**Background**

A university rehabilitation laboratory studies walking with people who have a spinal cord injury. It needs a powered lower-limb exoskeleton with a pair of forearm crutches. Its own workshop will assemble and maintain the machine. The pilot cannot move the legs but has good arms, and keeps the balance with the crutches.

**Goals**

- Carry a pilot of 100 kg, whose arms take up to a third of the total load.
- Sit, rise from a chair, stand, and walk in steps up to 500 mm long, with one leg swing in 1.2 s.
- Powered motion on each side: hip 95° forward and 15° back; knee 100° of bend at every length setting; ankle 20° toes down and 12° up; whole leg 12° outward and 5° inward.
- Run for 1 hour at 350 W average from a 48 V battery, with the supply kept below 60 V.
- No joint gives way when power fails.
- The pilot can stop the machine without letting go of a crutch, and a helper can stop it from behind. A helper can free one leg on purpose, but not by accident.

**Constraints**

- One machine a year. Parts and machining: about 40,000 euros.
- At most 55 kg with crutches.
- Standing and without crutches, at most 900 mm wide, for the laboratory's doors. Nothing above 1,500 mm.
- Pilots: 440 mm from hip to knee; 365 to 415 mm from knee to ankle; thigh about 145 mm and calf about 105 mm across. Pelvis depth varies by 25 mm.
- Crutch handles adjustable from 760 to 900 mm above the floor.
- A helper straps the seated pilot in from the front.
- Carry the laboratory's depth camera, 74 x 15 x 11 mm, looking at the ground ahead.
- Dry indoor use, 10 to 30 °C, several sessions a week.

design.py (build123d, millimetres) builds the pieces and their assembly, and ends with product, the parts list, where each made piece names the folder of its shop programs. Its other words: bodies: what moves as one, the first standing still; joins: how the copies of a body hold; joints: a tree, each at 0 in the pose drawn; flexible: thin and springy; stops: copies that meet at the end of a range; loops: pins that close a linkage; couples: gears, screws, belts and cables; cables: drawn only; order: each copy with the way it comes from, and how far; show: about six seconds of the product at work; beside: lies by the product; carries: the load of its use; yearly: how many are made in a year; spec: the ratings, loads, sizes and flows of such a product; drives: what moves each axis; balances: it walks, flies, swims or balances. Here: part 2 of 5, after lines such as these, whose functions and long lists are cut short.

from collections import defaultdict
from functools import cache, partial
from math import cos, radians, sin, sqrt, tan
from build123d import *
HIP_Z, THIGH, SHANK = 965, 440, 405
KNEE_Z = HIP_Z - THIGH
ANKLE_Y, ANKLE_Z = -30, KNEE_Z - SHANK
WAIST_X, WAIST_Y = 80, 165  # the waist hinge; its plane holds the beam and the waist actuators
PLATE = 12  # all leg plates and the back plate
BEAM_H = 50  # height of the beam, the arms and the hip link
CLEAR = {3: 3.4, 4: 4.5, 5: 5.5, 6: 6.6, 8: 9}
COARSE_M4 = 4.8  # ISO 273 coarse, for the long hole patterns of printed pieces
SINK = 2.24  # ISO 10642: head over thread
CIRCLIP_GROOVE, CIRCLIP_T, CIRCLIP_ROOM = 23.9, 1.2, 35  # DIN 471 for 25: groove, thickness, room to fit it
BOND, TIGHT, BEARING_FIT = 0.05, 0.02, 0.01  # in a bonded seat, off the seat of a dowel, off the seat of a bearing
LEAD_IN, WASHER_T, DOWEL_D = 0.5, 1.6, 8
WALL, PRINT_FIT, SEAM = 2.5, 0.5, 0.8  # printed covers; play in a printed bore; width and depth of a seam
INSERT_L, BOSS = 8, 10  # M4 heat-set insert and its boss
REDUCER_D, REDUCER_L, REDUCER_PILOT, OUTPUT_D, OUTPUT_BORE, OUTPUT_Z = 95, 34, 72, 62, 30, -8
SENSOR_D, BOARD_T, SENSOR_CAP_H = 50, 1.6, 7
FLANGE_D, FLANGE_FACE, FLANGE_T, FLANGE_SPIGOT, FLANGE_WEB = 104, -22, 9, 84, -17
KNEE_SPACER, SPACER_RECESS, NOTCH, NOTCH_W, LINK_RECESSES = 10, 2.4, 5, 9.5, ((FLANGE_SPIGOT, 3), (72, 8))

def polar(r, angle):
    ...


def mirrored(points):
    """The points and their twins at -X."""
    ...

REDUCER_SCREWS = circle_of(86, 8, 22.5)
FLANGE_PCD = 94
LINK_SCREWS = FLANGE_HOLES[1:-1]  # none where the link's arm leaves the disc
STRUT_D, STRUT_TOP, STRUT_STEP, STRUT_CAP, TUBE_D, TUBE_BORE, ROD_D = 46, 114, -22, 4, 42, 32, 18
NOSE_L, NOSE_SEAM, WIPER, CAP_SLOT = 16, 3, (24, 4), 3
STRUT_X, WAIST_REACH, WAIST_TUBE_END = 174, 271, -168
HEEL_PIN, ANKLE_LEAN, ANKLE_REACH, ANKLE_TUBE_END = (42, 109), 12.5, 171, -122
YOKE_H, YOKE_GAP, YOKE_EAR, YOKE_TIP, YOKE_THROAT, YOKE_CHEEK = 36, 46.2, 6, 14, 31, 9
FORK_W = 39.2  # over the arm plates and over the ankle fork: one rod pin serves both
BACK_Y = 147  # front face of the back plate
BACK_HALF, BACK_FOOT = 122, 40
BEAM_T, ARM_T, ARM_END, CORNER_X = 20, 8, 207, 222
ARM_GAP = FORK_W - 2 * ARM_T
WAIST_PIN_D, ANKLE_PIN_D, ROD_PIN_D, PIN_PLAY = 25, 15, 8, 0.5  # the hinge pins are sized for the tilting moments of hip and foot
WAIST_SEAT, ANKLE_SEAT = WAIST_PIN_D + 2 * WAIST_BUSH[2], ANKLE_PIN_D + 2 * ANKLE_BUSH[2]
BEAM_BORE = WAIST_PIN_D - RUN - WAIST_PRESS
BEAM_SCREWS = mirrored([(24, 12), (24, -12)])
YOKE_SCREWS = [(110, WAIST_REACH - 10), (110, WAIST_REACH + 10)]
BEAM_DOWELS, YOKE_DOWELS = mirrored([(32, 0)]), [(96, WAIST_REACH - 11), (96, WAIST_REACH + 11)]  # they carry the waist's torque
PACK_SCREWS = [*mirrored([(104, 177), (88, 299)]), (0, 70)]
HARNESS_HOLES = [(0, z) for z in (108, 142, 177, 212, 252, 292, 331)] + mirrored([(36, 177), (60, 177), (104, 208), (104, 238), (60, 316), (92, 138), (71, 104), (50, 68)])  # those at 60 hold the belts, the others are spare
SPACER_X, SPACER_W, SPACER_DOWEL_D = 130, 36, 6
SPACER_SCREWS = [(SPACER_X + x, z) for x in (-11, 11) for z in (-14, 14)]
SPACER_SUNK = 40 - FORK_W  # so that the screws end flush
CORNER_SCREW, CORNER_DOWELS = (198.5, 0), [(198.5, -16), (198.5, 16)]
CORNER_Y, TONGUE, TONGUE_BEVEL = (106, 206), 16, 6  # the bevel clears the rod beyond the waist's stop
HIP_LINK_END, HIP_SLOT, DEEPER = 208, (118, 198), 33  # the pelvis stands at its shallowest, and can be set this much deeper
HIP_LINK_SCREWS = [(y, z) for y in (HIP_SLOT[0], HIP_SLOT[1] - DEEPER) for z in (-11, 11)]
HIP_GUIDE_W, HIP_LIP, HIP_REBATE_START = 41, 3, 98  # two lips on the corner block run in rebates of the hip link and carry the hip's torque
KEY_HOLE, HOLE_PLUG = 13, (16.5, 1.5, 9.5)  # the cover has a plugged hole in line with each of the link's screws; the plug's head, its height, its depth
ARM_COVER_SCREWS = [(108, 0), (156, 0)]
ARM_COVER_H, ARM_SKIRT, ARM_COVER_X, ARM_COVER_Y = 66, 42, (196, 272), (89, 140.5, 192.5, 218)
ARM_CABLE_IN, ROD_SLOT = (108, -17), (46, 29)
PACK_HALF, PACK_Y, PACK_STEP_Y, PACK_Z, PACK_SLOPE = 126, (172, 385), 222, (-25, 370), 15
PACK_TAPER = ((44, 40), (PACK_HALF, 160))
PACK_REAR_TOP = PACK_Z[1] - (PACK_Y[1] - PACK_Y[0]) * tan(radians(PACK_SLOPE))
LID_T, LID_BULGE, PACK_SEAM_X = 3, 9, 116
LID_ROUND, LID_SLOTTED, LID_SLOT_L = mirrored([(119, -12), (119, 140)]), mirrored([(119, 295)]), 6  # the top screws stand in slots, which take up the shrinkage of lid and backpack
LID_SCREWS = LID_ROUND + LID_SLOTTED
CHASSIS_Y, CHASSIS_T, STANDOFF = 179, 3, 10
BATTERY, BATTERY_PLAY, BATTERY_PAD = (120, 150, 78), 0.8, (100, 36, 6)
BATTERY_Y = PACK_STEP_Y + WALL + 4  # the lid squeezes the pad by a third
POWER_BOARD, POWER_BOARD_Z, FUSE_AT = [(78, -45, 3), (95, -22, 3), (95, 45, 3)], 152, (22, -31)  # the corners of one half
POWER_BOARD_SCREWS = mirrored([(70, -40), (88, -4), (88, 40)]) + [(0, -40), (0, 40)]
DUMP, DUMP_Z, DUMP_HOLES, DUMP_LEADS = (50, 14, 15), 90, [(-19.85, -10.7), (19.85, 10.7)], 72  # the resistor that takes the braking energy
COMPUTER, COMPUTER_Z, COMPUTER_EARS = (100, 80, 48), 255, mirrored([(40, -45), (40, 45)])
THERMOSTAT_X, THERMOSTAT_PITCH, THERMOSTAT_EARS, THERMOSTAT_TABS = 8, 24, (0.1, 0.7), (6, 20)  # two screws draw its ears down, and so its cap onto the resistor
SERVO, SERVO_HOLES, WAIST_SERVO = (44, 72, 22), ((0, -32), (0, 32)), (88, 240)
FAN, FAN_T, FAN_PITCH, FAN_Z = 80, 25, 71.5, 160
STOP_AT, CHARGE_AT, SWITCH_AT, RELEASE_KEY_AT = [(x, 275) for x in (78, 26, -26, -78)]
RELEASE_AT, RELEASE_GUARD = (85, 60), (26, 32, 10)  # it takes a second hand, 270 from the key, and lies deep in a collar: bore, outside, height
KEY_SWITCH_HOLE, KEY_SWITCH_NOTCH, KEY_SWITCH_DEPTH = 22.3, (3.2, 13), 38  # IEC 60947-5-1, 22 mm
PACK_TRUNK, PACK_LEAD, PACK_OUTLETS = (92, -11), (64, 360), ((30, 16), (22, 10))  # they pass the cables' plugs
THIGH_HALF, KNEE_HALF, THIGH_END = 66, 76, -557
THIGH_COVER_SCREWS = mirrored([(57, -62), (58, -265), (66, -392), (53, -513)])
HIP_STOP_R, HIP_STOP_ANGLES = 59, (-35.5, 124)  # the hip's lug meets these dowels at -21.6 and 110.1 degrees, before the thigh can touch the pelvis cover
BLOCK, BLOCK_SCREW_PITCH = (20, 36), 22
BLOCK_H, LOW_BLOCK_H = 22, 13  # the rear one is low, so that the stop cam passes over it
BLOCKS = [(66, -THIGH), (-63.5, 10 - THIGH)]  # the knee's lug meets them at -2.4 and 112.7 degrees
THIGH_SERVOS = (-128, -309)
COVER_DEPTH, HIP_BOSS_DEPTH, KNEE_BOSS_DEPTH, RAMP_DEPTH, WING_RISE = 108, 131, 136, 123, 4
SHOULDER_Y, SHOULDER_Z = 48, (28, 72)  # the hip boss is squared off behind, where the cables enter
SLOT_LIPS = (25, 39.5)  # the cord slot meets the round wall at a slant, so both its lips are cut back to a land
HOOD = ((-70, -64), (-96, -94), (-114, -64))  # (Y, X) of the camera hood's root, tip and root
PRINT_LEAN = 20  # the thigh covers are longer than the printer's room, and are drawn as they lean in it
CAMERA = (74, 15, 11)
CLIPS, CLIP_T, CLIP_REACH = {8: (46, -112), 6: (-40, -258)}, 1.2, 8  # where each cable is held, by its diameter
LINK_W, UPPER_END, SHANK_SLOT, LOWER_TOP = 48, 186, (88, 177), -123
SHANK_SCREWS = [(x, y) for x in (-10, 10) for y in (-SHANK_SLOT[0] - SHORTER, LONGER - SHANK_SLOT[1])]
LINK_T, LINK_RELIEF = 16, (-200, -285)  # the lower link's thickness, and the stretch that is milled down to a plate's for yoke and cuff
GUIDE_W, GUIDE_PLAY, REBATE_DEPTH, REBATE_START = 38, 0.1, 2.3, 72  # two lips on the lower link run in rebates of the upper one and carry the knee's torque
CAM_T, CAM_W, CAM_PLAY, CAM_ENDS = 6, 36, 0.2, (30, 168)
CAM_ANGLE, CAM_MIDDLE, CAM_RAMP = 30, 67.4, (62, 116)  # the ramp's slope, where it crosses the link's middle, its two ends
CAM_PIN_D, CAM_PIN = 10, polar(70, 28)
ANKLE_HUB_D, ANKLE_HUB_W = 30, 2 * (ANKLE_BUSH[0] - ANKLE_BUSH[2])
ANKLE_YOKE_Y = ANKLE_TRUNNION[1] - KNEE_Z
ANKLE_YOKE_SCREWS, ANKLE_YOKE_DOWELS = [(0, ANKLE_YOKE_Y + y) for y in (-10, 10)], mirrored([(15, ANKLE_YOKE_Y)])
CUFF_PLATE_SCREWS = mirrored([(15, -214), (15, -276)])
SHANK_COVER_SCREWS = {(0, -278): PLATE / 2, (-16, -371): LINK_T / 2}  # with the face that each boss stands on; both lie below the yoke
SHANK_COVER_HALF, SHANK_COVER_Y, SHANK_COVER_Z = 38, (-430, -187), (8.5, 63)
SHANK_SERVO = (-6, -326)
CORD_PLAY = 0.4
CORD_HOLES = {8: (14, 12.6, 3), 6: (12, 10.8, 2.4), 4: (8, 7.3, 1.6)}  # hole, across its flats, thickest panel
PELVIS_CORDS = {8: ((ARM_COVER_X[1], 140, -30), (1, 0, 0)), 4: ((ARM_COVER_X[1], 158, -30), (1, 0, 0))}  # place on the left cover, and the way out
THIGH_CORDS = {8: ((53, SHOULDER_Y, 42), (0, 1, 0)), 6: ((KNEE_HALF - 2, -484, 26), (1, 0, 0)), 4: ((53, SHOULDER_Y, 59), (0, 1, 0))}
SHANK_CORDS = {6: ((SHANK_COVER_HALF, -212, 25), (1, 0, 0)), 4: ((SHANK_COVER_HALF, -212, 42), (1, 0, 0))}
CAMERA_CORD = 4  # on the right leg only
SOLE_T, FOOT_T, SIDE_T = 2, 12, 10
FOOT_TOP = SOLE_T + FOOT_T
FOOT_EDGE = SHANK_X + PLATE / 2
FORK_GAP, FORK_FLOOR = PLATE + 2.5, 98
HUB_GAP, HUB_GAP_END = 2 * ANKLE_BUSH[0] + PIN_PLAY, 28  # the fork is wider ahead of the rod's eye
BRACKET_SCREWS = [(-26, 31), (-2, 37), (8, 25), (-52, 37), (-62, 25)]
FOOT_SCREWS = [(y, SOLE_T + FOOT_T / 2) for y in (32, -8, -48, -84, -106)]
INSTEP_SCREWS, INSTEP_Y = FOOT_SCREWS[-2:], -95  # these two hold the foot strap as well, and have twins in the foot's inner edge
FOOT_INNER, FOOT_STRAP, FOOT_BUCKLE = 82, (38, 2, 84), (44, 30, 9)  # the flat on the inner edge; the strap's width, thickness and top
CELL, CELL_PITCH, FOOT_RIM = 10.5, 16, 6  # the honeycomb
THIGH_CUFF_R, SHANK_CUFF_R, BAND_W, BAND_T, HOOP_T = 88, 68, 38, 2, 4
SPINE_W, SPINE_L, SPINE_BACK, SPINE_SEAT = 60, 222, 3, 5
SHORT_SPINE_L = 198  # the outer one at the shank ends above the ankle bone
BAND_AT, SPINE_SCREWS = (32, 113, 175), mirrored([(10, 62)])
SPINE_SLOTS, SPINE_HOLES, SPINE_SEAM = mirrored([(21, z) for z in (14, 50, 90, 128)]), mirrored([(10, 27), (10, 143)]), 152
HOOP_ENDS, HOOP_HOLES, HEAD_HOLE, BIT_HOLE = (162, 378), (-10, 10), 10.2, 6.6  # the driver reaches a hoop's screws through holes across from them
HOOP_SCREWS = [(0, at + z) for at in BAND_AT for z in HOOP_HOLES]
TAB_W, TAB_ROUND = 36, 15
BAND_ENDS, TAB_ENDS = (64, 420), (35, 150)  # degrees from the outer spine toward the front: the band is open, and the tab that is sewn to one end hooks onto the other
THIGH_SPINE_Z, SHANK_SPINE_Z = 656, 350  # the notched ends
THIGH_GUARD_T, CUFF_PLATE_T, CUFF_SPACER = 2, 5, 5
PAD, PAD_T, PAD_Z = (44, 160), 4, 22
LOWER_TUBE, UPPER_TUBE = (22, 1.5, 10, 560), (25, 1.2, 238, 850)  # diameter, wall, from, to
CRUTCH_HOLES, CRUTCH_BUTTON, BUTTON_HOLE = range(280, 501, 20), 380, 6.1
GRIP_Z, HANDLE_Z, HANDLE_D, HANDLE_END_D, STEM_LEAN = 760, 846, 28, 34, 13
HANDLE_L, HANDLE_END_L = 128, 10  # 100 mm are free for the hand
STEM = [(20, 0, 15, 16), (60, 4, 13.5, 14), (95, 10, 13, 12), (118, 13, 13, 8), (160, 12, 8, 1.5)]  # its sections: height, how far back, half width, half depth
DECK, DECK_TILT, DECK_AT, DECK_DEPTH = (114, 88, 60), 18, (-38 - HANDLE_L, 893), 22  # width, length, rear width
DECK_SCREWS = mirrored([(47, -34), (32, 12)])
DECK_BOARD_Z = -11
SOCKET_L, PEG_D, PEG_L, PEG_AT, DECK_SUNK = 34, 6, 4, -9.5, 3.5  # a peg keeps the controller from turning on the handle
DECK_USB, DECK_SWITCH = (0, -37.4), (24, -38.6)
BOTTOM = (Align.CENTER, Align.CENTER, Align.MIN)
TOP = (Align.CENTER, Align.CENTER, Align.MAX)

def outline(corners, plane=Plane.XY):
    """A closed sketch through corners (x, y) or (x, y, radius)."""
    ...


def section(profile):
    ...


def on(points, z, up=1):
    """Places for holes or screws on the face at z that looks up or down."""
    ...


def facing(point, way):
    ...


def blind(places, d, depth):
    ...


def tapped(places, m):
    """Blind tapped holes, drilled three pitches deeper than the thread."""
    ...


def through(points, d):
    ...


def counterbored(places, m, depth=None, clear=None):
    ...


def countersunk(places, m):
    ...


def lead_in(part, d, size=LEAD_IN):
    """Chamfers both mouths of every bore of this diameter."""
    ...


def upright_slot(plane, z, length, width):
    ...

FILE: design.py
def make_wiper():
    with BuildPart() as wiper:
        revolve(section([(ROD_D / 2 - 0.3, 0), (WIPER[0] / 2, 0), (WIPER[0] / 2, WIPER[1], 0.4), (ROD_D / 2 + 1, WIPER[1]), (ROD_D / 2 + 1, 2), (ROD_D / 2 - 0.3, 0.8)]), Axis.Z)
    return wiper.part


# ======== Pelvis frame; plates are drawn with X to the side, Y up and Z forward

def make_back_plate():
    half = BEAM_H / 2
    with BuildPart() as plate:
        extrude(outline(mirrored([(BACK_FOOT, -half, 3), (BACK_FOOT, half + 3, 10), (BACK_HALF, 155, 15), (BACK_HALF, 294, 10), (50, 343, 10)])), amount=PLATE)
        for s in (1, -1):
            for window in ([(15, 188, 6), (88, 188, 6), (88, 277, 6), (15, 330, 5)], [(15, 166, 6), (97, 166, 5), (24, 30, 4.5), (15, 30, 4.4)]):
                extrude(outline([(s * x, y, r) for x, y, r in window]), amount=PLATE, mode=Mode.SUBTRACT)
        counterbored(on(BEAM_SCREWS + mirrored(YOKE_SCREWS), PLATE), 6)
        through(BEAM_DOWELS + mirrored(YOKE_DOWELS), DOWEL_D)
        through(PACK_SCREWS, 5)
        through(HARNESS_HOLES, 4)
    return plate.part


def make_centre_beam():
    with BuildPart() as beam:
        with BuildSketch():
            SlotCenterToCenter(2 * WAIST_X, BEAM_H)
        extrude(amount=BEAM_T / 2, both=True)
        with Locations((0, 0, WAIST_Y - BACK_Y - PLATE)):  # seat of the back plate
            Box(2 * BACK_FOOT + 0.4, BEAM_H, BEAM_T, align=BOTTOM, mode=Mode.SUBTRACT)
        through(BEAM_SCREWS, 6)
        through(BEAM_DOWELS, DOWEL_D)
        through(mirrored([(WAIST_X, 0)]), BEAM_BORE)
        lead_in(beam, BEAM_BORE)
    return beam.part


def arm_plate(inner):
    """inner: the height of the face that looks at the beam."""
    with BuildPart() as plate:
        extrude(outline([(WAIST_X - BEAM_H / 2, -BEAM_H / 2, 24.9), (ARM_END - 0.5, -BEAM_H / 2), (ARM_END - 0.5, BEAM_H / 2), (WAIST_X - BEAM_H / 2, BEAM_H / 2, 24.9)]), amount=ARM_T)
        through([(WAIST_X, 0)], WAIST_SEAT)
        chamfer(plate.edges().filter_by(GeomType.CIRCLE).filter_by(lambda e: abs(2 * e.radius - WAIST_SEAT) < 0.001).sort_by_distance((WAIST_X, 0, inner))[0], 1)
        through([(STRUT_X, 0)], ROD_PIN_D)
        through([(SPACER_X, 0)], SPACER_DOWEL_D)
        through(CORNER_DOWELS, DOWEL_D)
    return plate.part


def make_front_arm_plate():
    with BuildPart() as plate:
        add(arm_plate(0))
        through([CORNER_SCREW], CLEAR[6])
        with Locations(*on(SPACER_SCREWS, ARM_T)):
            CounterSinkHole(CLEAR[5] / 2, SINK * 5 / 2 + SPACER_SUNK, counter_sink_angle=90)
    return plate.part


def make_rear_arm_plate():
    with BuildPart() as plate:
        add(arm_plate(ARM_T))
        through(SPACER_SCREWS, 5)
        through([CORNER_SCREW], 6)
        through(ARM_COVER_SCREWS, 4)
    return plate.part


def make_arm_spacer():
    with BuildPart() as spacer:
        with BuildSketch():
            with Locations((SPACER_X, 0)):
                RectangleRounded(SPACER_W, BEAM_H, 4)
        extrude(amount=ARM_GAP / 2, both=True)
        through(SPACER_SCREWS, CLEAR[5])
        through([(SPACER_X, 0)], SPACER_DOWEL_D)
    return spacer.part


def make_corner_block():
    """X runs backward from the hip axis, Z inward from the hip link."""
    bar = CORNER_X - ARM_END
    with BuildPart() as block:
        with BuildSketch(Plane.XY.offset(-HIP_LIP)):
            with Locations((CORNER_Y[0], 0)):
                RectangleRounded(CORNER_Y[1] - CORNER_Y[0], BEAM_H, 2, align=(Align.MIN, Align.CENTER))
        extrude(amount=bar + HIP_LIP)
        Box(2 * CORNER_Y[1], HIP_GUIDE_W, HIP_LIP, align=TOP, mode=Mode.SUBTRACT)  # leaves the lips
        with Locations((WAIST_Y, 0, bar)):
            Box(ARM_GAP, BEAM_H, TONGUE, align=BOTTOM)
        chamfer(block.edges().group_by(Axis.Z)[-1].filter_by(Axis.X), TONGUE_BEVEL)
        tapped(on(HIP_LINK_SCREWS, 0, -1), 8)
        for holes, d in (([CORNER_SCREW], CLEAR[6]), (CORNER_DOWELS, DOWEL_D)):
            through([facing((WAIST_Y, z, CORNER_X - x), (1, 0, 0)) for x, z in holes], d)
    return block.part


def link_notches():
    """In the rim, for the screws' heads."""
    with BuildSketch() as notches:
        with PolarLocations(FLANGE_PCD / 2 + 3, len(LINK_SCREWS), 45, 300):
            SlotCenterToCenter(6, NOTCH_W)
    return notches.sketch


def flange_link(width, length, slot, slots_at, slot_w):
    """A disc that bolts to an output flange, with a slotted arm along X."""
    with BuildPart() as link:
        with BuildSketch() as sketch:
            Circle(FLANGE_D / 2)
            Rectangle(length, width, align=(Align.MIN, Align.CENTER))
            fillet([v for v in sketch.vertices() if 0 < v.X < FLANGE_D / 2], 10)
            fillet(sketch.vertices().group_by(Axis.X)[-1], 3)
            with Locations(*[(sum(slot) / 2, y) for y in slots_at]):
                SlotCenterToCenter(slot[1] - slot[0], slot_w, mode=Mode.SUBTRACT)
        extrude(amount=PLATE)
        for d, depth in LINK_RECESSES:
            blind(on([(0, 0)], PLATE), d, depth)
        through(LINK_SCREWS, CLEAR[5])
        extrude(link_notches(), amount=NOTCH, mode=Mode.SUBTRACT)
    return link.part


def link_rebates(start, end, guide):
    """Along both edges of a link's arm, for the lips that guide it."""
    with BuildSketch() as rebates:
        with Locations(*[(start, way * (guide - GUIDE_PLAY + 14) / 2) for way in (1, -1)]):
            RectangleRounded(end + 10 - start, 14, 6, align=(Align.MIN, Align.CENTER))
    return rebates.sketch


HIP_REBATES, SHANK_REBATES = (HIP_REBATE_START, HIP_LINK_END, HIP_GUIDE_W), (REBATE_START, UPPER_END, GUIDE_W)
HIP_REBATE_DEPTH = HIP_LIP + 0.3


def make_hip_link():
    with BuildPart() as link:
        add(flange_link(BEAM_H, HIP_LINK_END, HIP_SLOT, {z for _, z in HIP_LINK_SCREWS}, CLEAR[8]))
        extrude(link_rebates(*HIP_REBATES), amount=HIP_REBATE_DEPTH, mode=Mode.SUBTRACT)
    return link.part


def make_upper_shank_link():
    with BuildPart() as link:
        add(flange_link(LINK_W, UPPER_END, SHANK_SLOT, {x for x, _ in SHANK_SCREWS}, CLEAR[6]))
        extrude(link_rebates(*SHANK_REBATES), amount=REBATE_DEPTH, mode=Mode.SUBTRACT)
    return link.part


# ======== Leg frame

THIGH_CUFF_SCREWS = [(x, THIGH_SPINE_Z - HIP_Z + y) for x, y in SPINE_SCREWS + HOOP_SCREWS]
BLOCK_SCREWS = [(x, y + k * BLOCK_SCREW_PITCH / 2) for x, y in BLOCKS for k in (-1, 1)]
HIP_STOPS = [polar(HIP_STOP_R, a) for a in HIP_STOP_ANGLES]
KNEE_STOP = (CAM_PIN[0], CAM_PIN[1] - THIGH)
STOP_HOLES = {DOWEL_D: mirrored(HIP_STOPS), CAM_PIN_D: mirrored([KNEE_STOP])}
CLIP_SCREWS = mirrored([(abs(x) - d / 2 - CLIP_REACH, y) for d, (x, y) in CLIPS.items()])
JOINT_CENTRES = [(0, 0), (0, -THIGH)]


def make_thigh_plate():
    with BuildPart() as plate:
        with BuildSketch():
            with BuildLine():
                side = FilletPolyline((THIGH_HALF, 0), (THIGH_HALF, -290), (KNEE_HALF, -400), (KNEE_HALF, -503), radius=200)
                mirror(side, Plane.YZ)
                ThreePointArc((THIGH_HALF, 0), (0, THIGH_HALF), (-THIGH_HALF, 0))
                ThreePointArc((KNEE_HALF, -503), (0, THIGH_END), (-KNEE_HALF, -503))
            make_face()
            with Locations(*mirrored([(65, -482)])):
                SlotOverall(36, 6, rotation=90, mode=Mode.SUBTRACT)
        extrude(amount=-PLATE)
        with BuildSketch() as crescent:
            with Locations((0, -486)):
                Circle(51)
            with Locations((0, -THIGH + 10)):
                Circle(66, mode=Mode.SUBTRACT)
            fillet(crescent.vertices(), 4.5)
        extrude(amount=-PLATE, mode=Mode.SUBTRACT)
        for s in (1, -1):
            for window in ([(22, -145, 4), (42, -131, 4), (42, -245, 4), (22, -232, 4)], [(38, -285, 4.4), (47, -285, 4.4), (55, -384, 4), (37, -384, 4)]):
                extrude(outline([(s * x, y, r) for x, y, r in window]), amount=-PLATE, mode=Mode.SUBTRACT)
        through(JOINT_CENTRES, REDUCER_PILOT)
        lead_in(plate, REDUCER_PILOT)
        counterbored(on([(x, y + at) for _, at in JOINT_CENTRES for x, y in REDUCER_SCREWS], -PLATE, -1), 5)
        counterbored(on(THIGH_COVER_SCREWS, -PLATE, -1), 4, clear=COARSE_M4)  # the heads float, so the cover may be a little long or short
        through(THIGH_CUFF_SCREWS + mirrored(BLOCK_SCREWS), 5)
        through([(x, y + at) for at in THIGH_SERVOS for x, y in SERVO_HOLES], 3)
        for d, holes in STOP_HOLES.items():  # one plate serves both legs, so each stop and clip has two holes
            through(holes, d - TIGHT)
        through(CLIP_SCREWS, 4)
    return plate.part


def stop_block(high):
    with BuildPart() as block:
        with BuildSketch():
            RectangleRounded(*BLOCK, 1)
        extrude(amount=high)
        counterbored(on([(0, k * BLOCK_SCREW_PITCH / 2) for k in (-1, 1)], high), 5)
    return block.part


def make_stop_block():
    return stop_block(BLOCK_H)


def make_low_stop_block():
    return stop_block(LOW_BLOCK_H)


def make_stop_cam():
    """Drawn from the knee axis, with its ramp to the rear; turned over it serves the right leg."""
    half, (tip, tail) = CAM_W / 2, CAM_ENDS
    toe, crest = [((down - CAM_MIDDLE) * tan(radians(CAM_ANGLE)), -down) for down in CAM_RAMP]
    with BuildPart() as cam:
        extrude(outline([(-half, -tip, 2), (toe[0], -tip, 2), (*toe, 10), (*crest, 3), (half, crest[1] - 10, 8), (half, -tail, 3), (-half, -tail, 3)]), amount=CAM_T / 2, both=True)
        through(SHANK_SCREWS, CLEAR[6])
    return cam.part


def make_lower_shank_link():
    half, eye = LINK_W / 2, 16
    with BuildPart() as link:
        extrude(outline([(-half, LOWER_TOP, 3), (-half, 36 - SHANK, 20), (ANKLE_Y - eye, 12 - SHANK, eye), (ANKLE_Y - eye, -SHANK - eye, eye), (ANKLE_Y + 8, -SHANK - eye, eye),
                         (half, 32 - SHANK, 20), (half, LOWER_TOP, 3)]), amount=LINK_T / 2, both=True)
        for way in (1, -1):  # both faces are alike, so that the link serves either leg
            with BuildSketch(Plane.XY.offset(way * PLATE / 2)):
                with Locations((0, LINK_RELIEF[1])):
                    Rectangle(2 * LINK_W, LINK_RELIEF[0] - LINK_RELIEF[1], align=(Align.CENTER, Align.MIN))
                    Rectangle(GUIDE_W, -LINK_RELIEF[1], align=(Align.CENTER, Align.MIN))
            extrude(amount=way * PLATE, mode=Mode.SUBTRACT)
        with Locations((ANKLE_Y, -SHANK)):
            Cylinder(ANKLE_HUB_D / 2, ANKLE_HUB_W)
        for k, y in enumerate((-305, -333, -361)):  # lattice
            s = (-1) ** k
            extrude(outline([(s * 14, y + 21, 4.5), (-s * 17, y, 4.5), (s * 14, y - 21, 4.5)]), amount=PLATE, both=True, mode=Mode.SUBTRACT)
        through([(ANKLE_Y, -SHANK)], ANKLE_SEAT)
        lead_in(link, ANKLE_SEAT, 1)
        through(SHANK_SCREWS + ANKLE_YOKE_SCREWS, 6)
        through(ANKLE_YOKE_DOWELS, DOWEL_D)
        through(CUFF_PLATE_SCREWS, 5)
        through(SHANK_COVER_SCREWS, CLEAR[4])
    return link.part


def fork_cheek():
    front, rear, low = ANKLE_Y - 20, HEEL_PIN[0] + 12, FORK_FLOOR - 7
    return outline([(front, low, 24), (rear, low, 17), (rear, HEEL_PIN[1] + 12, 12), (22, HEEL_PIN[1] + 12, 30), (-8, ANKLE_Z + 20, 30), (front, ANKLE_Z + 20, 20)])


def bracket_web():
    with BuildSketch() as web:
        add(outline([(45, FOOT_TOP), (45, 20, 4), (31, 33, 15), (29, FORK_FLOOR), (-21, FORK_FLOOR), (-92, 22, 10), (-92, FOOT_TOP)]))
        add(fork_cheek())
        fillet([v for v in web.vertices() if abs(v.Y - FORK_FLOOR + 7) < 0.5 and (28 < v.X < 31 or v.X < -27)], 6.5)
        for x, y, angle in ((17, 76, 90), (-9, 76, 90), (4, 64, 130), (-22, 63, 130), (17, 52, 90), (-9, 53, 90), (-37, 53, 90)):
            with Locations((x, y)):
                SlotOverall(15, 7, rotation=angle, mode=Mode.SUBTRACT)
    return web.sketch


def hub_gap():
    with BuildSketch(Plane((0, FORK_FLOOR, 0), x_dir=(1, 0, 0), z_dir=(0, 1, 0))) as gap:
        with Locations((HUB_GAP_END, 0)):
            RectangleRounded(100, HUB_GAP, 6.5, align=(Align.MAX, Align.CENTER))
    return gap.sketch


def make_foot_bracket():
    with BuildPart() as bracket:
        extrude(bracket_web(), amount=PLATE / 2, both=True)
        extrude(fork_cheek(), amount=FORK_W / 2, both=True)
        with Locations((0, FORK_FLOOR, 0)):
            Box(200, 60, FORK_GAP, align=(Align.CENTER, Align.MIN, Align.CENTER), mode=Mode.SUBTRACT)
        extrude(hub_gap(), amount=60, mode=Mode.SUBTRACT)
        through([(ANKLE_Y, ANKLE_Z)], ANKLE_PIN_D)
        through([HEEL_PIN], ROD_PIN_D)
        through(BRACKET_SCREWS, 5)
    return bracket.part


def make_foot_side_plate():
    with BuildPart() as plate:
        extrude(outline([(45, SOLE_T), (45, 17, 3), (26, 18, 6), (4, 46, 8), (-58, 46, 8), (-88, FOOT_TOP + 1, 8), (-126, FOOT_TOP + 1, 4), (-126, SOLE_T)]), amount=SIDE_T)
        through(BRACKET_SCREWS + FOOT_SCREWS, CLEAR[5])
    return plate.part


def foot_outline():
    """The left foot from above; turned over it is the right one."""
    return outline([(FOOT_EDGE, -128, 12), (FOOT_EDGE, 48, 12), (178, 92, 36), (98, 96, 42), (103, -12, 90), (FOOT_INNER, -68, 30), (FOOT_INNER, -119, 30), (90, -166, 44), (162, -168, 50)])


def honeycomb():
    room = Face(foot_outline().wire().offset_2d(-FOOT_RIM - CELL / 2))
    cells = [(70 + CELL_PITCH * (i + j % 2 / 2), -170 + CELL_PITCH * cos(radians(30)) * j) for i in range(10) for j in range(21)]
    return [c for c in cells if room.is_inside(c) and c[0] < FOOT_EDGE - 22 and not (c[0] < FOOT_INNER + 22 and abs(c[1] - INSTEP_Y) < 20)]  # solid round the screws


def make_foot_plate():
    rim, cells = foot_outline(), honeycomb()
    with BuildPart() as plate:
        extrude(rim, amount=FOOT_T / 2, both=True)
        tapped([facing((FOOT_EDGE, y, 0), (1, 0, 0)) for y, _ in FOOT_SCREWS], 5)
        tapped([facing((FOOT_INNER, y, 0), (-1, 0, 0)) for y, _ in INSTEP_SCREWS], 5)
        with BuildSketch(Plane.XY.offset(-FOOT_T / 2)):
            with Locations(*cells):
                RegularPolygon(CELL / 2, 6, major_radius=False, rotation=30)
        extrude(amount=FOOT_T, mode=Mode.SUBTRACT)
    return plate.part


def make_sole():
    tread = Face(foot_outline().wire().offset_2d(-3))  # set in under the plate
    with BuildPart() as sole:
        extrude(tread, amount=SOLE_T / 2, both=True)
    return sole.part


# ======== Cuffs; Z runs along the limb from a spine's notched end, X toward the spine

def spine_inside(r):
    return r - HOOP_T - BAND_T - 3.3


def spine_shell(r, length):
    """A spine without its screw holes; one of full length ends in a grab loop."""
    side, end, tunnel = SPINE_W / 2, 29 if length == SPINE_L else 3, r - HOOP_T - BAND_T - 0.3
    with BuildPart() as spine:
        with BuildSketch():
            Circle(r + 4.7)
            Circle(spine_inside(r), mode=Mode.SUBTRACT)
            Rectangle(r + SPINE_BACK, r, align=(Align.MIN, Align.CENTER), mode=Mode.INTERSECT)
        extrude(amount=length)
        with BuildSketch(Plane.YZ):
            add(outline([(-side + 6, 0, 3), (side - 6, 0, 3), (side, 10, 5), (side, length, end), (-side, length, end), (-side, 10, 5)]))
            with Locations((0, -2)):
                Circle(14, mode=Mode.SUBTRACT)
            if length == SPINE_L:
                SlotArc(Edge.make_circle(side - 10, Plane((0, length - side, 0)), 35, 145), 7, mode=Mode.SUBTRACT)
        extrude(amount=2 * r, mode=Mode.INTERSECT)
        for z in BAND_AT:  # tunnels; the outer wall of each is its hoop's saddle
            revolve(section([(tunnel, z - BAND_W / 2 - 0.4), (r, z - BAND_W / 2 - 0.4), (r, z + BAND_W / 2 + 0.4), (tunnel, z + BAND_W / 2 + 0.4)]), Axis.Z, mode=Mode.SUBTRACT)
        with BuildSketch(Plane.YZ):
            with Locations(*SPINE_SLOTS):
                SlotOverall(11, 3, rotation=90)
            with Locations(*SPINE_HOLES):
                Circle(2.5)
        extrude(amount=2 * r, mode=Mode.SUBTRACT)
        with BuildSketch(Plane.XY.offset(SPINE_SEAM)):  # the seam across its back
            Circle(2 * r)
            with BuildSketch(mode=Mode.SUBTRACT):
                Circle(r + 4.7 - SEAM)
                Rectangle(2 * (r + SPINE_BACK - SEAM), 2 * r, mode=Mode.INTERSECT)
        extrude(amount=SEAM, mode=Mode.SUBTRACT)
    return spine.part


def outer_spine(r, length):
    with BuildPart() as spine:
        add(spine_shell(r, length))
        for screws, seat in ((SPINE_SCREWS, r + SPINE_BACK - SPINE_SEAT), (HOOP_SCREWS, r - HOOP_T)):
            seats = [facing((seat, y, z), (1, 0, 0)) for y, z in screws]
            through(seats, CLEAR[5])
            blind(seats, HEAD_HOLE, 12)
    return spine.part


def inner_spine(r):
    """A screw holds it on the far end of each hoop."""
    with BuildPart() as spine:
        add(spine_shell(r, SPINE_L))
        through([facing((r, y, z), (1, 0, 0)) for y, z in SPINE_SCREWS], 5)
        with Locations(*[facing((r + SPINE_BACK, 0, z), (1, 0, 0)) for z in BAND_AT]):
            CounterSinkHole(CLEAR[3] / 2, SINK * 3 / 2, SPINE_BACK + 1, counter_sink_angle=90)
    return spine.part


def strip_holes(ends, under_screws):
    """Of a hoop or band: angle from its start, height, diameter."""
    return [(angle - ends[0], z, d) for angle, d in ((360, under_screws), (180, BIT_HOLE)) for z in HOOP_HOLES]


HOOP_CUTS, BAND_CUTS, HOOP_THREAD = strip_holes(HOOP_ENDS, CLEAR[5]), strip_holes(BAND_ENDS, HEAD_HOLE), (180 - HOOP_ENDS[0], 0, 3)


def cuff_strip(r, thick, ends, holes):
    with BuildPart() as strip:
        revolve(section([(r - thick, -BAND_W / 2), (r, -BAND_W / 2), (r, BAND_W / 2), (r - thick, BAND_W / 2)]), Axis.Z, ends[1] - ends[0])
        for angle, z, d in holes:
            blind([Rot(0, 0, angle) * facing((r, 0, z), (1, 0, 0))], d, thick + 1)
    return strip.part


def cuff_hoop(r):
    return cuff_strip(r, HOOP_T, HOOP_ENDS, [*HOOP_CUTS, HOOP_THREAD])


def cuff_band(r):
    """The heads of the hoop's screws stand in two of its holes, so it can't creep round."""
    return cuff_strip(r - HOOP_T, BAND_T, BAND_ENDS, BAND_CUTS)


def cuff_tab(r):
    """Hook tape that bridges the band's gap and lies on its loop face."""
    seat = r - HOOP_T
    with BuildPart() as tab:
        revolve(section([(seat, -TAB_W / 2), (seat + BAND_T, -TAB_W / 2), (seat + BAND_T, TAB_W / 2), (seat, TAB_W / 2)]), Axis.Z, TAB_ENDS[1] - TAB_ENDS[0])
        fillet([e for e in tab.edges().filter_by(GeomType.LINE) if e.center().X < 0 and abs(e.center().Z) > 1], TAB_ROUND)
    return tab.part


def cuff_pad(r):
    seat = spine_inside(r)
    with BuildPart() as pad:
        revolve(section([(seat - PAD_T, 0), (seat, 0), (seat, PAD[1]), (seat - PAD_T, PAD[1])]), Axis.Z, pad_angle(r))
    return pad.part


def pad_angle(r):
    return round(PAD[0] / radians(spine_inside(r)))


def make_thigh_spine():
    return outer_spine(THIGH_CUFF_R, SPINE_L)


def make_shank_spine():
    return outer_spine(SHANK_CUFF_R, SHORT_SPINE_L)


def make_inner_thigh_spine():
    return inner_spine(THIGH_CUFF_R)


def make_inner_shank_spine():
    return inner_spine(SHANK_CUFF_R)


def make_thigh_hoop():
    return cuff_hoop(THIGH_CUFF_R)


def make_shank_hoop():
    return cuff_hoop(SHANK_CUFF_R)


def make_thigh_band():
    return cuff_band(THIGH_CUFF_R)


def make_shank_band():
    return cuff_band(SHANK_CUFF_R)


def make_thigh_tab():
    return cuff_tab(THIGH_CUFF_R)


def make_shank_tab():
    return cuff_tab(SHANK_CUFF_R)


def make_thigh_pad():
    return cuff_pad(THIGH_CUFF_R)


def make_shank_pad():
    return cuff_pad(SHANK_CUFF_R)


def make_thigh_guard():
    """Closes the thigh plate's slots behind the cuff."""
    with BuildPart() as guard:
        extrude(outline(mirrored([(52, -305, 20), (THIGH_HALF - 3, -200, 200), (THIGH_HALF - 3, -78, 4)])), amount=THIGH_GUARD_T)
        through(THIGH_CUFF_SCREWS, CLEAR[5])
        through(THIGH_COVER_SCREWS, 11)  # notches for the cover's screws
    return guard.part


SHANK_CUFF_SCREWS = [(x, SHANK_SPINE_Z - KNEE_Z - y) for x, y in SPINE_SCREWS + HOOP_SCREWS]  # the key to the cover's upper screw goes through one of them


def make_shank_cuff_plate():
    with BuildPart() as plate:
        extrude(outline(mirrored([(9, -369, 6), (LINK_W / 2, -340, 20), (LINK_W / 2, -188, 6)])), amount=CUFF_PLATE_T)
        countersunk(on(CUFF_PLATE_SCREWS, 0, -1), 5)
        through(SHANK_CUFF_SCREWS, 5)
    return plate.part

# ======== Covers

@cache
def thigh_skin(wall):
    """The thigh cover's body, less a wall all round: trunk, hip boss, knee boss and the ramp that rises to it."""
    hip, knee = THIGH_HALF - 2 - wall, KNEE_HALF - 2 - wall
    with BuildPart() as trunk:
        extrude(outline(mirrored([(knee - 0.5, -420), (knee - 0.5, -398, 100), (hip - 0.5, -290, 200), (hip - 0.5, -4)])), amount=COVER_DEPTH - wall)
        fillet([e for e in trunk.edges().group_by(Axis.Z)[-1] if abs(e.center().X) > 1], 7 - wall)
    with BuildPart() as hip_boss:
        Cylinder(hip, HIP_BOSS_DEPTH - wall, align=BOTTOM)
        fillet(hip_boss.edges().sort_by(Axis.Z)[-1], 8 - wall)
    with BuildPart() as shoulder:
        extrude(outline([(30, -4), (hip - 0.5, -4), (hip - 0.5, SHOULDER_Y - wall), (30, SHOULDER_Y - wall)], Plane.XY.offset(SHOULDER_Z[0] + wall)), amount=SHOULDER_Z[1] - SHOULDER_Z[0] - 2 * wall)
        fillet(shoulder.edges().filter_by(Axis.Z).sort_by(Axis((0, 0, 0), (1, 1, 0)))[-1], 3 - wall)
    with BuildPart() as knee_boss:
        with BuildSketch() as sketch:
            with BuildLine():
                top = ThreePointArc((knee, -402 - wall / 2), (0, -364 - wall), (-knee, -402 - wall / 2))
                low = ThreePointArc((knee, -499 + wall / 2), (0, -547 + wall), (-knee, -499 + wall / 2))
                Line(top @ 0, low @ 0)
                Line(top @ 1, low @ 1)
            make_face()
            fillet(sketch.vertices(), 9 - wall)
        extrude(amount=KNEE_BOSS_DEPTH - wall)
        fillet(knee_boss.edges().group_by(Axis.Z)[-1], 6 - wall)
    with BuildPart() as skin:
        loft([outline([(hip - 2 - 2 * lean, -172 - wall - 6 * lean, 3), (20 + 16 * lean + wall, -172 - wall - 6 * lean, 3), (-12 + 18 * lean + wall, -285, 150),
                       (-66 + 14 * lean + wall, -408), (knee - 3 - 2 * lean, -408), (hip - 2 - 2 * lean, -290, 200)], Plane.XY.offset(z))
              for lean, z in ((0, COVER_DEPTH - 8), (1, RAMP_DEPTH - wall))], ruled=True)
        add([trunk.part, hip_boss.part, shoulder.part, knee_boss.part])
    return skin.part


WING = [  # each feather from its root along one edge to its tip, and back along the other
    ([(-17, -55), (-19, -115), (-34, -166), (-52, -206), (-56, -245), (-49, -290), (-30, -326)], [(-37, -292), (-42, -255), (-35, -214), (-8, -163), (9, -114), (22, -55)]),
    ([(40, -66), (9, -140), (-31, -210)], [(-8, -186), (21, -143)]),
    ([(46, -120), (8, -181), (-28, -219), (-35, -280)], [(-22, -228), (14, -190)]),
    ([(22, -198), (-11, -230), (-27, -276)], [(0, -240)]),
    ([(-5, -256), (-24, -281), (-28, -315)], [(-14, -288)])]


def hood_face():
    """The hood's lower face, through which the camera looks down at the ground ahead."""
    tip, root = (Vector(x, y, COVER_DEPTH / 2) for y, x in HOOD[1:])
    along = (root - tip).normalized()
    return Plane((tip + root) / 2, x_dir=(0, 0, 1), z_dir=(along.Y, -along.X, 0))


def cord_seat(cords, cord, s=1):
    """Its Y points away from the cover's rim."""
    (x, y, z), (u, v, w) = cords[cord]
    return Plane((s * x, y, z), x_dir=(-v, s * u, 0), z_dir=(s * u, v, w))


def leg_cords(cords, camera):
    return [cord for cord in cords if camera or cord != CAMERA_CORD]


def cord_holes(cords, sizes, s=1, deep=2 * WALL):
    for cord in sizes:
        (hole, flats, panel), seat = CORD_HOLES[cord], cord_seat(cords, cord, s)
        with BuildSketch(seat) as cut:
            Circle(hole / 2)
            Rectangle(hole, flats, mode=Mode.INTERSECT)
        extrude(cut.sketch, amount=-WALL, mode=Mode.SUBTRACT)
        with Locations(seat):  # leaves through a flat, so that both barbs keep their hold
            Box(cord + CORD_PLAY, COVER_DEPTH, deep, align=(Align.CENTER, Align.MAX, Align.MAX), mode=Mode.SUBTRACT)
        if panel < WALL:
            blind([seat.offset(0.2 - panel).location], hole + 3, WALL)


def hood_skin():
    corners = [(x, y) for y, x in HOOD]
    with BuildPart() as hood:
        extrude(outline([(-50, HOOD[0][0]), corners[0], (*corners[1], 3), corners[2], (-50, HOOD[2][0])], Plane.XY.offset(2)), amount=COVER_DEPTH - 10)
        fillet([e for e in hood.edges().group_by(Axis.Z)[-1] if e.center().X < -51], 2.5)
    return hood.part


def thigh_cover(hood):
    with BuildPart() as bosses:  # each runs out into the wall beside it
        with BuildSketch():
            with Locations(*[(x + (10 if x > 0 else -10), y) for x, y in THIGH_COVER_SCREWS]):
                SlotCenterToCenter(20, BOSS)
        extrude(amount=16)
        add(thigh_skin(WALL / 2), mode=Mode.INTERSECT)
    with BuildPart() as cover:
        add(thigh_skin(0))
        with BuildSketch(Plane.XY.offset(COVER_DEPTH - 1)):
            for edge, back in WING:
                with BuildLine():
                    Spline(*edge)
                    Spline(edge[-1], *back, *([edge[0]] if back[-1][1] != edge[0][1] else []))
                    if back[-1][1] == edge[0][1]:
                        Line(back[-1], edge[0])
                make_face()
        extrude(amount=WING_RISE + 1)
        if hood:
            add(hood_skin())
            extrude(outline([(-40, -74), (-64, -74), (-89.5, -96), (-63.5, -111.5), (-40, -111.5)], Plane.XY.offset(8)), amount=COVER_DEPTH - 22, mode=Mode.SUBTRACT)
            with Locations(hood_face()):
                Box(CAMERA[0] + 4, CAMERA[1] + 4, CAMERA[2] - 3, align=TOP)
                Box(CAMERA[0] + PRINT_FIT, CAMERA[1] + PRINT_FIT, 2 * CAMERA[2] + 2, mode=Mode.SUBTRACT)
        add(thigh_skin(WALL), mode=Mode.SUBTRACT)
        add(bosses.part)
        blind(on(THIGH_COVER_SCREWS, 0, -1), 5, INSERT_L + 3)
        cord_holes(THIGH_CORDS, leg_cords(THIGH_CORDS, hood), deep=SHOULDER_Y - 20)
        with Locations((0, SLOT_LIPS[0], 0)):
            Box(THIGH_HALF, SLOT_LIPS[1] - SLOT_LIPS[0], SHOULDER_Z[0], align=Align.MIN, mode=Mode.SUBTRACT)
        with BuildSketch(Plane.XZ):  # the notch lets the drives' warm air out
            RectangleRounded(40, 44, 10)
        extrude(amount=-THIGH_HALF, mode=Mode.SUBTRACT)
    return cover.part


def make_left_thigh_cover():
    with BuildPart() as cover:
        add(thigh_cover(hood=False), rotation=(0, 0, PRINT_LEAN))
    return cover.part


def make_right_thigh_cover():
    with BuildPart() as cover:
        add(mirror(thigh_cover(hood=True), Plane.YZ, mode=Mode.PRIVATE), rotation=(0, 0, PRINT_LEAN))
    return cover.part


def shank_skin(wall):
    half, (low, top), (base, depth) = SHANK_COVER_HALF - wall, SHANK_COVER_Y, SHANK_COVER_Z
    with BuildPart() as skin:
        extrude(outline(mirrored([(half, low + wall, half - 1), (half, top - wall, 13 - wall)]), Plane.XY.offset(base)), amount=depth - base - wall)
        fillet(skin.edges().group_by(Axis.Z)[-1], 11 - wall)
        with Locations((186, -302, depth - 5 - wall)):  # the scoop in its rear half
            Cone(178 + wall, 185 + wall, 9, align=BOTTOM, mode=Mode.SUBTRACT)
    return skin.part


@cache
def make_left_shank_cover():
    floor = SHANK_COVER_Z[1] - WALL
    servo = [(SHANK_SERVO[0] + x, SHANK_SERVO[1] + y) for x, y in SERVO_HOLES]
    with BuildPart() as cover:
        add(shank_skin(0))
        add(shank_skin(WALL), mode=Mode.SUBTRACT)
        with Locations(*on(servo, floor - 9)):
            Cylinder(4.5, 9.5, align=BOTTOM)
        blind(on(servo, floor - 9, -1), 4, 7.5)
        with Locations((0, SHANK_COVER_Y[1], 0)):  # over the upper link
            Box(LINK_W + 1, 24, 2 * (1.5 * PLATE + 0.5), mode=Mode.SUBTRACT)
        with Locations((SHANK_COVER_HALF, ANKLE_YOKE_Y + YOKE_H / 2 + 1, 0)):  # over the yoke and the actuator
            Box(24, 200, STRUT_D + 2, align=(Align.CENTER, Align.MAX, Align.CENTER), mode=Mode.SUBTRACT)
        extrude(outline([(-354, 0), (-356, 14, 6), (-402, 42, 30), (-440, 50), (-440, 0)], Plane.YZ), amount=2 * SHANK_COVER_HALF, both=True, mode=Mode.SUBTRACT)  # over the ankle fork
        for point, face in SHANK_COVER_SCREWS.items():
            with Locations(*on([point], face)):
                Cylinder(BOSS / 2, floor - face + 0.5, align=BOTTOM)
            blind(on([point], face, -1), 5, INSERT_L + 3)
        cord_holes(SHANK_CORDS, SHANK_CORDS)
    return cover.part


def make_right_shank_cover():
    with BuildPart() as cover:
        add(mirror(make_left_shank_cover(), Plane.YZ, mode=Mode.PRIVATE))
    return cover.part


def pelvis_skin(wall):
    (inner, outer), (tip, front, back, rear), start = ARM_COVER_X, ARM_COVER_Y, WAIST_X - ARM_COVER_H
    with BuildPart() as skin:
        extrude(outline([(start, front + wall), (inner + wall, front + wall, 26 + wall), (inner + wall, tip + wall, 4 - wall), (outer - wall, tip + wall, 7 - wall), (outer - wall, rear - wall, 28 - wall),
                         (150, rear - wall, 80), (WAIST_X, back - wall, 40), (start, back - wall)], Plane.XY.offset(-ARM_SKIRT)), amount=ARM_SKIRT + ARM_COVER_H / 2 - wall)
        fillet([e for e in skin.edges().group_by(Axis.Z)[-1] if e.center().X > start + 1], 3.5 - wall)
    return skin.part


@cache
def make_left_pelvis_cover():
    """Drawn as it sits, from the middle between the hips."""
    half, (tip, front, back, rear), plate = ARM_COVER_H / 2, ARM_COVER_Y, WAIST_Y + FORK_W / 2
    with BuildPart() as bosses:  # each with a rib up to the roof
        with BuildSketch(Plane.XZ.offset(-plate)):
            with Locations(*ARM_COVER_SCREWS):
                Circle(8)
                Rectangle(4, half, align=(Align.CENTER, Align.MIN))
        extrude(amount=plate - rear)
        add(pelvis_skin(WALL / 2), mode=Mode.INTERSECT)
    with BuildPart() as cover:
        add(pelvis_skin(0))
        add(pelvis_skin(WALL), mode=Mode.SUBTRACT)
        add(bosses.part)
        for x, z in ARM_COVER_SCREWS:
            blind([facing((x, plate + 4, z), (0, -1, 0))], 8.5, 40)
            blind([facing((x, plate, z), (0, -1, 0))], CLEAR[4], 5)
        with BuildSketch(Plane.XZ):  # round end about the hinge
            with Locations((WAIST_X, 0)):
                Rectangle(2 * ARM_COVER_H, 2 * ARM_COVER_H, align=(Align.MAX, Align.CENTER))
                Circle(half - 0.2, mode=Mode.SUBTRACT)
            Polygon((WAIST_X, 0.2 - half), (WAIST_X, -ARM_SKIRT - 1), (WAIST_X + 70, -ARM_SKIRT - 1), align=None)
        extrude(amount=-2 * rear, mode=Mode.SUBTRACT)
        with Locations((WAIST_X + 2, front + WALL + 1, 0)):  # open toward the beam
            Box(ARM_COVER_H, back - front - 2 * WALL - 2, 2 * ARM_COVER_H, align=(Align.MAX, Align.MIN, Align.CENTER), mode=Mode.SUBTRACT)
        with BuildSketch(Plane.XY.offset(half)):  # the rod swings here
            with Locations((STRUT_X + 1, WAIST_Y)):
                SlotOverall(*ROD_SLOT)
        extrude(amount=-2 * WALL, mode=Mode.SUBTRACT)
        with Locations((CORNER_X + PLATE / 2, tip, BEAM_H / 2 + 1)):  # over the hip link
            Box(PLATE + 2, 12, 2 * ARM_COVER_H, align=TOP, mode=Mode.SUBTRACT)
        for points, d in (([(WAIST_X, 0)], WAIST_PIN_D + 5), ([(STRUT_X, 0)], 12.5), (SPACER_SCREWS, 5)):
            blind([facing((x, front - 8, z), (0, -1, 0)) for x, z in points], d, 13)
        blind([facing((WAIST_X, back + 10, 0), (0, 1, 0))], CIRCLIP_ROOM, 14)  # the hinge pin's circlip is fitted and checked through it
        with BuildSketch(Plane.XZ.offset(4 - back)):
            with Locations(ARM_CABLE_IN):
                SlotOverall(24, 12, rotation=-25)
                Rectangle(10, ARM_SKIRT, align=(Align.CENTER, Align.MAX))  # open to the rim
        extrude(amount=-18, mode=Mode.SUBTRACT)
        blind([facing((ARM_COVER_X[1], y, z), (1, 0, 0)) for y, z in HIP_LINK_SCREWS], KEY_HOLE, WALL)
        cord_holes(PELVIS_CORDS, leg_cords(PELVIS_CORDS, False))
    return cover.part


def make_right_pelvis_cover():
    with BuildPart() as cover:
        add(mirror(make_left_pelvis_cover(), Plane.YZ, mode=Mode.PRIVATE))
        cord_holes(PELVIS_CORDS, [CAMERA_CORD], -1)
    return cover.part


# ======== Backpack, drawn as it sits, from the middle between the hips

def pack_skin(wall):
    (front, rear), (low, top), (foot, shoulder) = PACK_Y, PACK_Z, PACK_TAPER
    drop = wall / cos(radians(PACK_SLOPE))
    with BuildPart() as skin:
        extrude(outline([(front + wall, low + wall), (rear, low + wall), (rear, PACK_REAR_TOP - drop), (front + wall, top - drop - wall * tan(radians(PACK_SLOPE)))], Plane.YZ), amount=PACK_HALF - wall, both=True)
        fillet([e for e in skin.edges() if e.center().Y < rear - 1 and abs(e.center().X) > 1], 4 - wall)
        notch = [(0, foot[1] + wall), (foot[0] - wall / 2, foot[1] + wall), (shoulder[0] + 6.8 - 1.2 * wall, shoulder[1] + 10), (PACK_HALF + 10, shoulder[1] + 10), (PACK_HALF + 10, low - 10)]
        extrude(outline(mirrored(notch), Plane.XZ), amount=-PACK_STEP_Y - wall, mode=Mode.SUBTRACT)  # room for the arms
    return skin.part


def make_backpack():
    (front, rear), (low, top), (wide, deep, high) = PACK_Y, PACK_Z, BATTERY
    with BuildPart() as pack:
        add(pack_skin(0))
        add(pack_skin(WALL), mode=Mode.SUBTRACT)
        with BuildSketch(Plane((0, (front + rear) / 2, (top + PACK_REAR_TOP) / 2), x_dir=(1, 0, 0), z_dir=(0, sin(radians(PACK_SLOPE)), cos(radians(PACK_SLOPE))))):
            with Locations(*[(17 * (i - 5.5 + j % 2 / 2), 17 * (j - 4)) for j in range(9) for i in range(12 - j % 2)]):
                Circle(5.5)  # vents
        extrude(amount=-2 * WALL, mode=Mode.SUBTRACT)
        with Locations(*[(x, front, PACK_TAPER[1][1]) for x in (-PACK_SEAM_X, PACK_SEAM_X)]):  # seams of the front panel
            Box(SEAM, 2 * SEAM, top, align=BOTTOM, mode=Mode.SUBTRACT)
        mounts = [facing((x, BACK_Y + PLATE, z), (0, -1, 0)) for x, z in PACK_SCREWS]
        with Locations(*mounts):
            Cylinder(8.5, CHASSIS_Y - BACK_Y - PLATE, align=TOP)
        blind(mounts, 10.3, CHASSIS_Y - BACK_Y - PLATE)
        with Locations(*[(x + (0.3 if x > 0 else -0.3), rear, z) for x, z in LID_SCREWS]):
            Box(BOSS, 16, BOSS + 2, align=(Align.CENTER, Align.MAX, Align.CENTER))
        blind([facing((x, rear, z), (0, 1, 0)) for x, z in LID_SCREWS], 5, INSERT_L + 3)
        for s in (1, -1):  # rails in which the battery slides home
            x, z = wide / 2 + BATTERY_PLAY, low + WALL + high + BATTERY_PLAY
            extrude(outline([(s * x, low + 1), (s * (x + 3), low + 1), (s * (x + 3), z + 3), (s * (x - 14), z + 3), (s * (x - 14), z), (s * x, z)], Plane.XZ.offset(-PACK_STEP_Y - 1)), amount=PACK_STEP_Y + 1 - BATTERY_Y - deep + 20)
        for y, place, size in zip((PACK_STEP_Y, front), (PACK_TRUNK, PACK_LEAD), PACK_OUTLETS):  # the cables' ways out
            with BuildSketch(Plane.XZ.offset(-y)):
                with Locations(*mirrored([place])):
                    SlotOverall(*size)
            extrude(amount=-WALL, mode=Mode.SUBTRACT)
    return pack.part


def make_lid():
    rear, low, outer = PACK_Y[1], PACK_Z[0], PACK_Y[1] + LID_T
    with BuildPart() as lid:
        extrude(outline([(rear, low), (outer + LID_BULGE, low, 4), (outer + LID_BULGE, 225, 6), (outer, 245, 6), (outer, PACK_REAR_TOP + 9, 1), (rear, PACK_REAR_TOP + 9, 1)], Plane.YZ), amount=PACK_HALF, both=True)
        extrude(outline([(rear, low + 5), (rear + LID_BULGE, low + 5), (rear + LID_BULGE, 222), (rear, 242)], Plane.YZ), amount=PACK_HALF - 14, both=True, mode=Mode.SUBTRACT)
        with Locations(*[(x, rear + LID_BULGE, low + 40) for x in (-40, 40)]):  # ribs that keep the battery home
            Box(4, rear + LID_BULGE - BATTERY_Y - BATTERY[1], 60, align=(Align.CENTER, Align.MAX, Align.CENTER))
        corners = [facing((x, rear + LID_BULGE - 9, FAN_Z + z), (0, -1, 0)) for x, z in FAN_SCREWS]
        with Locations(*corners):
            Cylinder(BOSS / 2, 9, align=TOP)
        blind(corners, 5, INSERT_L + 1.5)
        with BuildSketch(Plane.XZ):  # the fan's inlet
            for x in range(-30, 31, 6):
                with Locations((x, FAN_Z)):
                    SlotOverall(round(2 * (37 ** 2 - x ** 2) ** 0.5), 4, rotation=90)
        extrude(amount=-2 * rear, mode=Mode.SUBTRACT)
        with BuildSketch(Plane.XZ.offset(-outer - LID_BULGE)):
            with Locations(RELEASE_AT):
                Circle(RELEASE_GUARD[1] / 2)
                Circle(RELEASE_GUARD[0] / 2, mode=Mode.SUBTRACT)
        extrude(amount=-RELEASE_GUARD[2])
        for x, z in LID_SLOTTED:
            extrude(upright_slot(Plane.XZ.offset(-rear).shift_origin((x, rear, 0)), z, LID_SLOT_L, COARSE_M4), amount=-LID_T, mode=Mode.SUBTRACT)
        for points, d in ((LID_ROUND, COARSE_M4), ([STOP_AT, CHARGE_AT], 16.2), ([SWITCH_AT, RELEASE_AT], 19.2), ([RELEASE_KEY_AT], KEY_SWITCH_HOLE)):
            blind([facing((x, rear, z), (0, -1, 0)) for x, z in points], d, 20)
        with Locations((RELEASE_KEY_AT[0], rear, RELEASE_KEY_AT[1])):  # keeps the key switch from turning
            Box(KEY_SWITCH_NOTCH[0], LID_T, KEY_SWITCH_NOTCH[1], align=(Align.CENTER, Align.MIN, Align.MIN), mode=Mode.SUBTRACT)
        blind([facing((x, outer, z), (0, -1, 0)) for x, z in LID_ROUND], 8.5, 20)
    return lid.part


FAN_SCREWS = mirrored([(FAN_PITCH / 2, -FAN_PITCH / 2), (FAN_PITCH / 2, FAN_PITCH / 2)])
THERMOSTAT_SCREWS = [(THERMOSTAT_X, DUMP_Z + k * THERMOSTAT_PITCH / 2) for k in (-1, 1)]
CHASSIS_SCREWS = [*[(x, POWER_BOARD_Z + z) for x, z in POWER_BOARD_SCREWS], *[(x, COMPUTER_Z + z) for x, z in COMPUTER_EARS], *mirrored([(WAIST_SERVO[0] + x, WAIST_SERVO[1] + z) for x, z in SERVO_HOLES]),
                  *[(-x, DUMP_Z + z) for x, z in DUMP_HOLES]]


def make_chassis():
    with BuildPart() as chassis:
        extrude(outline(mirrored([(44, 60, 8), (113, 162, 10), (113, 308, 12)])), amount=CHASSIS_T)
        for window in (mirrored([(62, 122, 8), (62, 182, 8)]), mirrored([(32, 206, 8), (32, 296, 8)])):
            extrude(outline(window), amount=CHASSIS_T, mode=Mode.SUBTRACT)
        through(PACK_SCREWS, CLEAR[5])
        through(CHASSIS_SCREWS + THERMOSTAT_SCREWS, 3)
    return chassis.part


def make_power_board():
    with BuildPart() as board:
        extrude(outline(mirrored(POWER_BOARD)), amount=BOARD_T)
        through(POWER_BOARD_SCREWS, 3.2)
        through([FUSE_AT], 2.4)  # the fuse holder's peg
    return board.part


# ======== Crutches

def crutch_tube(d, wall, low, top, holes):
    with BuildPart() as tube:
        with BuildSketch(Plane.XY.offset(low)):
            Circle(d / 2)
            Circle(d / 2 - wall, mode=Mode.SUBTRACT)
        extrude(amount=top - low)
        blind([facing((0, -d / 2, z), (0, -1, 0)) for z in holes], BUTTON_HOLE, 4)
    return tube.part


def make_lower_crutch_tube():
    return crutch_tube(*LOWER_TUBE, [CRUTCH_BUTTON])


def make_upper_crutch_tube():
    return crutch_tube(*UPPER_TUBE, CRUTCH_HOLES)


def make_crutch_collar():
    guide, seat, end = (LOWER_TUBE[0] + PRINT_FIT) / 2, (UPPER_TUBE[0] + PRINT_FIT) / 2, UPPER_TUBE[2]
    with BuildPart() as collar:
        revolve(outline([(guide, end - 6), (16, end - 6, 2), (16, end + 15, 2), (seat, end + 15), (seat, end), (guide, end)], Plane.XZ), Axis.Z)
    return collar.part


def make_crutch_grip():
    """Sleeve, handle, leaning stem and forearm cuff in one. The tube reaches up as far as the handle, and the stem runs out as a rib behind the cuff."""
    stem = Plane((0, 0, HANDLE_Z + 10), x_dir=(1, 0, 0), z_dir=(0, sin(radians(STEM_LEAN)), cos(radians(STEM_LEAN))))
    with BuildPart() as forearm:
        with BuildSketch(stem.offset(70)):
            add(outline(mirrored([(41, -62), (41, 13, 38)])))
            add(outline(mirrored([(36.5, -63), (36.5, 6, 36)])), mode=Mode.SUBTRACT)
        extrude(amount=140)
        extrude(outline(mirrored([(8, 70), (13, 102, 30), (50, 122), (50, 210)]), Plane(stem.origin, x_dir=(1, 0, 0), z_dir=-stem.y_dir)), amount=80, both=True, mode=Mode.INTERSECT)
        extrude(outline([(20, 60), (20, 205), (-38, 205, 12), (-38, 118, 8), (-12, 104), (-12, 60)], Plane(stem.origin, x_dir=stem.y_dir, z_dir=(1, 0, 0))), amount=60, both=True, mode=Mode.INTERSECT)
    with BuildPart() as grip:
        with Locations((0, 0, GRIP_Z)):
            Cylinder(16, HANDLE_Z - 20 - GRIP_Z, align=BOTTOM)
        for plane, y, wide, deep in ((Plane.XY.offset(HANDLE_Z - 24), 0, 15.5, 15.7), (Plane.XY.offset(HANDLE_Z), 0, 17, 17.5), *[(stem.offset(high), *sizes) for high, *sizes in STEM]):
            with BuildSketch(plane):
                with Locations((0, y)):
                    Ellipse(wide, deep)
        loft()
        end, r = HANDLE_END_L - HANDLE_L, HANDLE_D / 2
        revolve(outline([(0, 0), (0, -HANDLE_L), (HANDLE_END_D / 2, -HANDLE_L, 3), (HANDLE_END_D / 2, end - 2, 2), (r - 1, end, 2), (r + 1.5, -75, 200), (r + 0.5, -40, 100), (r + 1.8, 0)],
                        Plane.XY.offset(HANDLE_Z)), Axis((0, 0, HANDLE_Z), (0, 1, 0)))
        add(forearm.part)
        blind(on([(0, 0)], GRIP_Z, -1), UPPER_TUBE[0] + PRINT_FIT, UPPER_TUBE[3] - GRIP_Z)
        blind([facing((0, -HANDLE_L, HANDLE_Z), (0, -1, 0))], 5, INSERT_L + 4)
        blind([facing((0, -HANDLE_L, HANDLE_Z + PEG_AT), (0, -1, 0))], PEG_D + PRINT_FIT, PEG_L + 1)
    return grip.part


def deck_plane():
    return Plane((0, *DECK_AT), x_dir=(1, 0, 0), z_dir=(0, sin(radians(DECK_TILT)), cos(radians(DECK_TILT))))


def deck_outline(inset, z):
    wide, long, narrow = DECK
    return outline(mirrored([(wide / 2 - inset, inset - long / 2, 6 - inset), (wide / 2 - inset, -inset / 2, 8), (narrow / 2 - inset, long / 2 - inset, 8 - inset)]), Plane.XY.offset(z))


def make_controller_housing():
    """Drawn from the middle of its deck; a socket under it grips the end of the handle."""
    socket = deck_plane().location.inverse() * facing((0, HANDLE_END_L - HANDLE_L, HANDLE_Z), (0, 1, 0))
    with BuildPart() as housing:
        extrude(deck_outline(0, -WALL), amount=WALL - DECK_DEPTH)
        with Locations(socket):
            Cylinder(HANDLE_END_D / 2 + 3, SOCKET_L, align=TOP)
        loft([outline(mirrored([(wide, y0, 4), (wide, y1, 4)]), Plane.XY.offset(z)) for z, wide, y0, y1 in ((1 - DECK_DEPTH, 27, -14, 40), (-40, 14, 26, 40))])
        extrude(deck_outline(2, -WALL), amount=WALL + 2 - DECK_DEPTH, mode=Mode.SUBTRACT)
        with Locations(*on(DECK_SCREWS, 1 - DECK_DEPTH)):
            Cylinder(4.5, DECK_BOARD_Z + DECK_DEPTH - 1, align=BOTTOM)
        counterbored(on(DECK_SCREWS, -DECK_DEPTH, -1), 3, DECK_SUNK)
        blind([socket], HANDLE_END_D + PRINT_FIT, HANDLE_END_L)
        with Locations(deck_plane().location.inverse() * facing((0, -HANDLE_L - 1, HANDLE_Z + PEG_AT), (0, 1, 0))):
            Cylinder(PEG_D / 2, PEG_L + 1, align=BOTTOM)
        blind([socket], CLEAR[4], SOCKET_L)
        blind([socket * Pos(0, 0, -HANDLE_END_L - 4)], 12, 70)
        with BuildSketch(Plane.XZ.offset(DECK[1] / 2)):  # takes a USB-C plug
            with Locations((DECK_USB[0], DECK_BOARD_Z - 1.6)):
                SlotOverall(13, 7)
            with Locations((DECK_SWITCH[0], DECK_BOARD_Z - 0.8)):  # a fingernail's way to the on and off switch
                SlotOverall(12, 6)
        extrude(amount=-2, mode=Mode.SUBTRACT)
    return housing.part
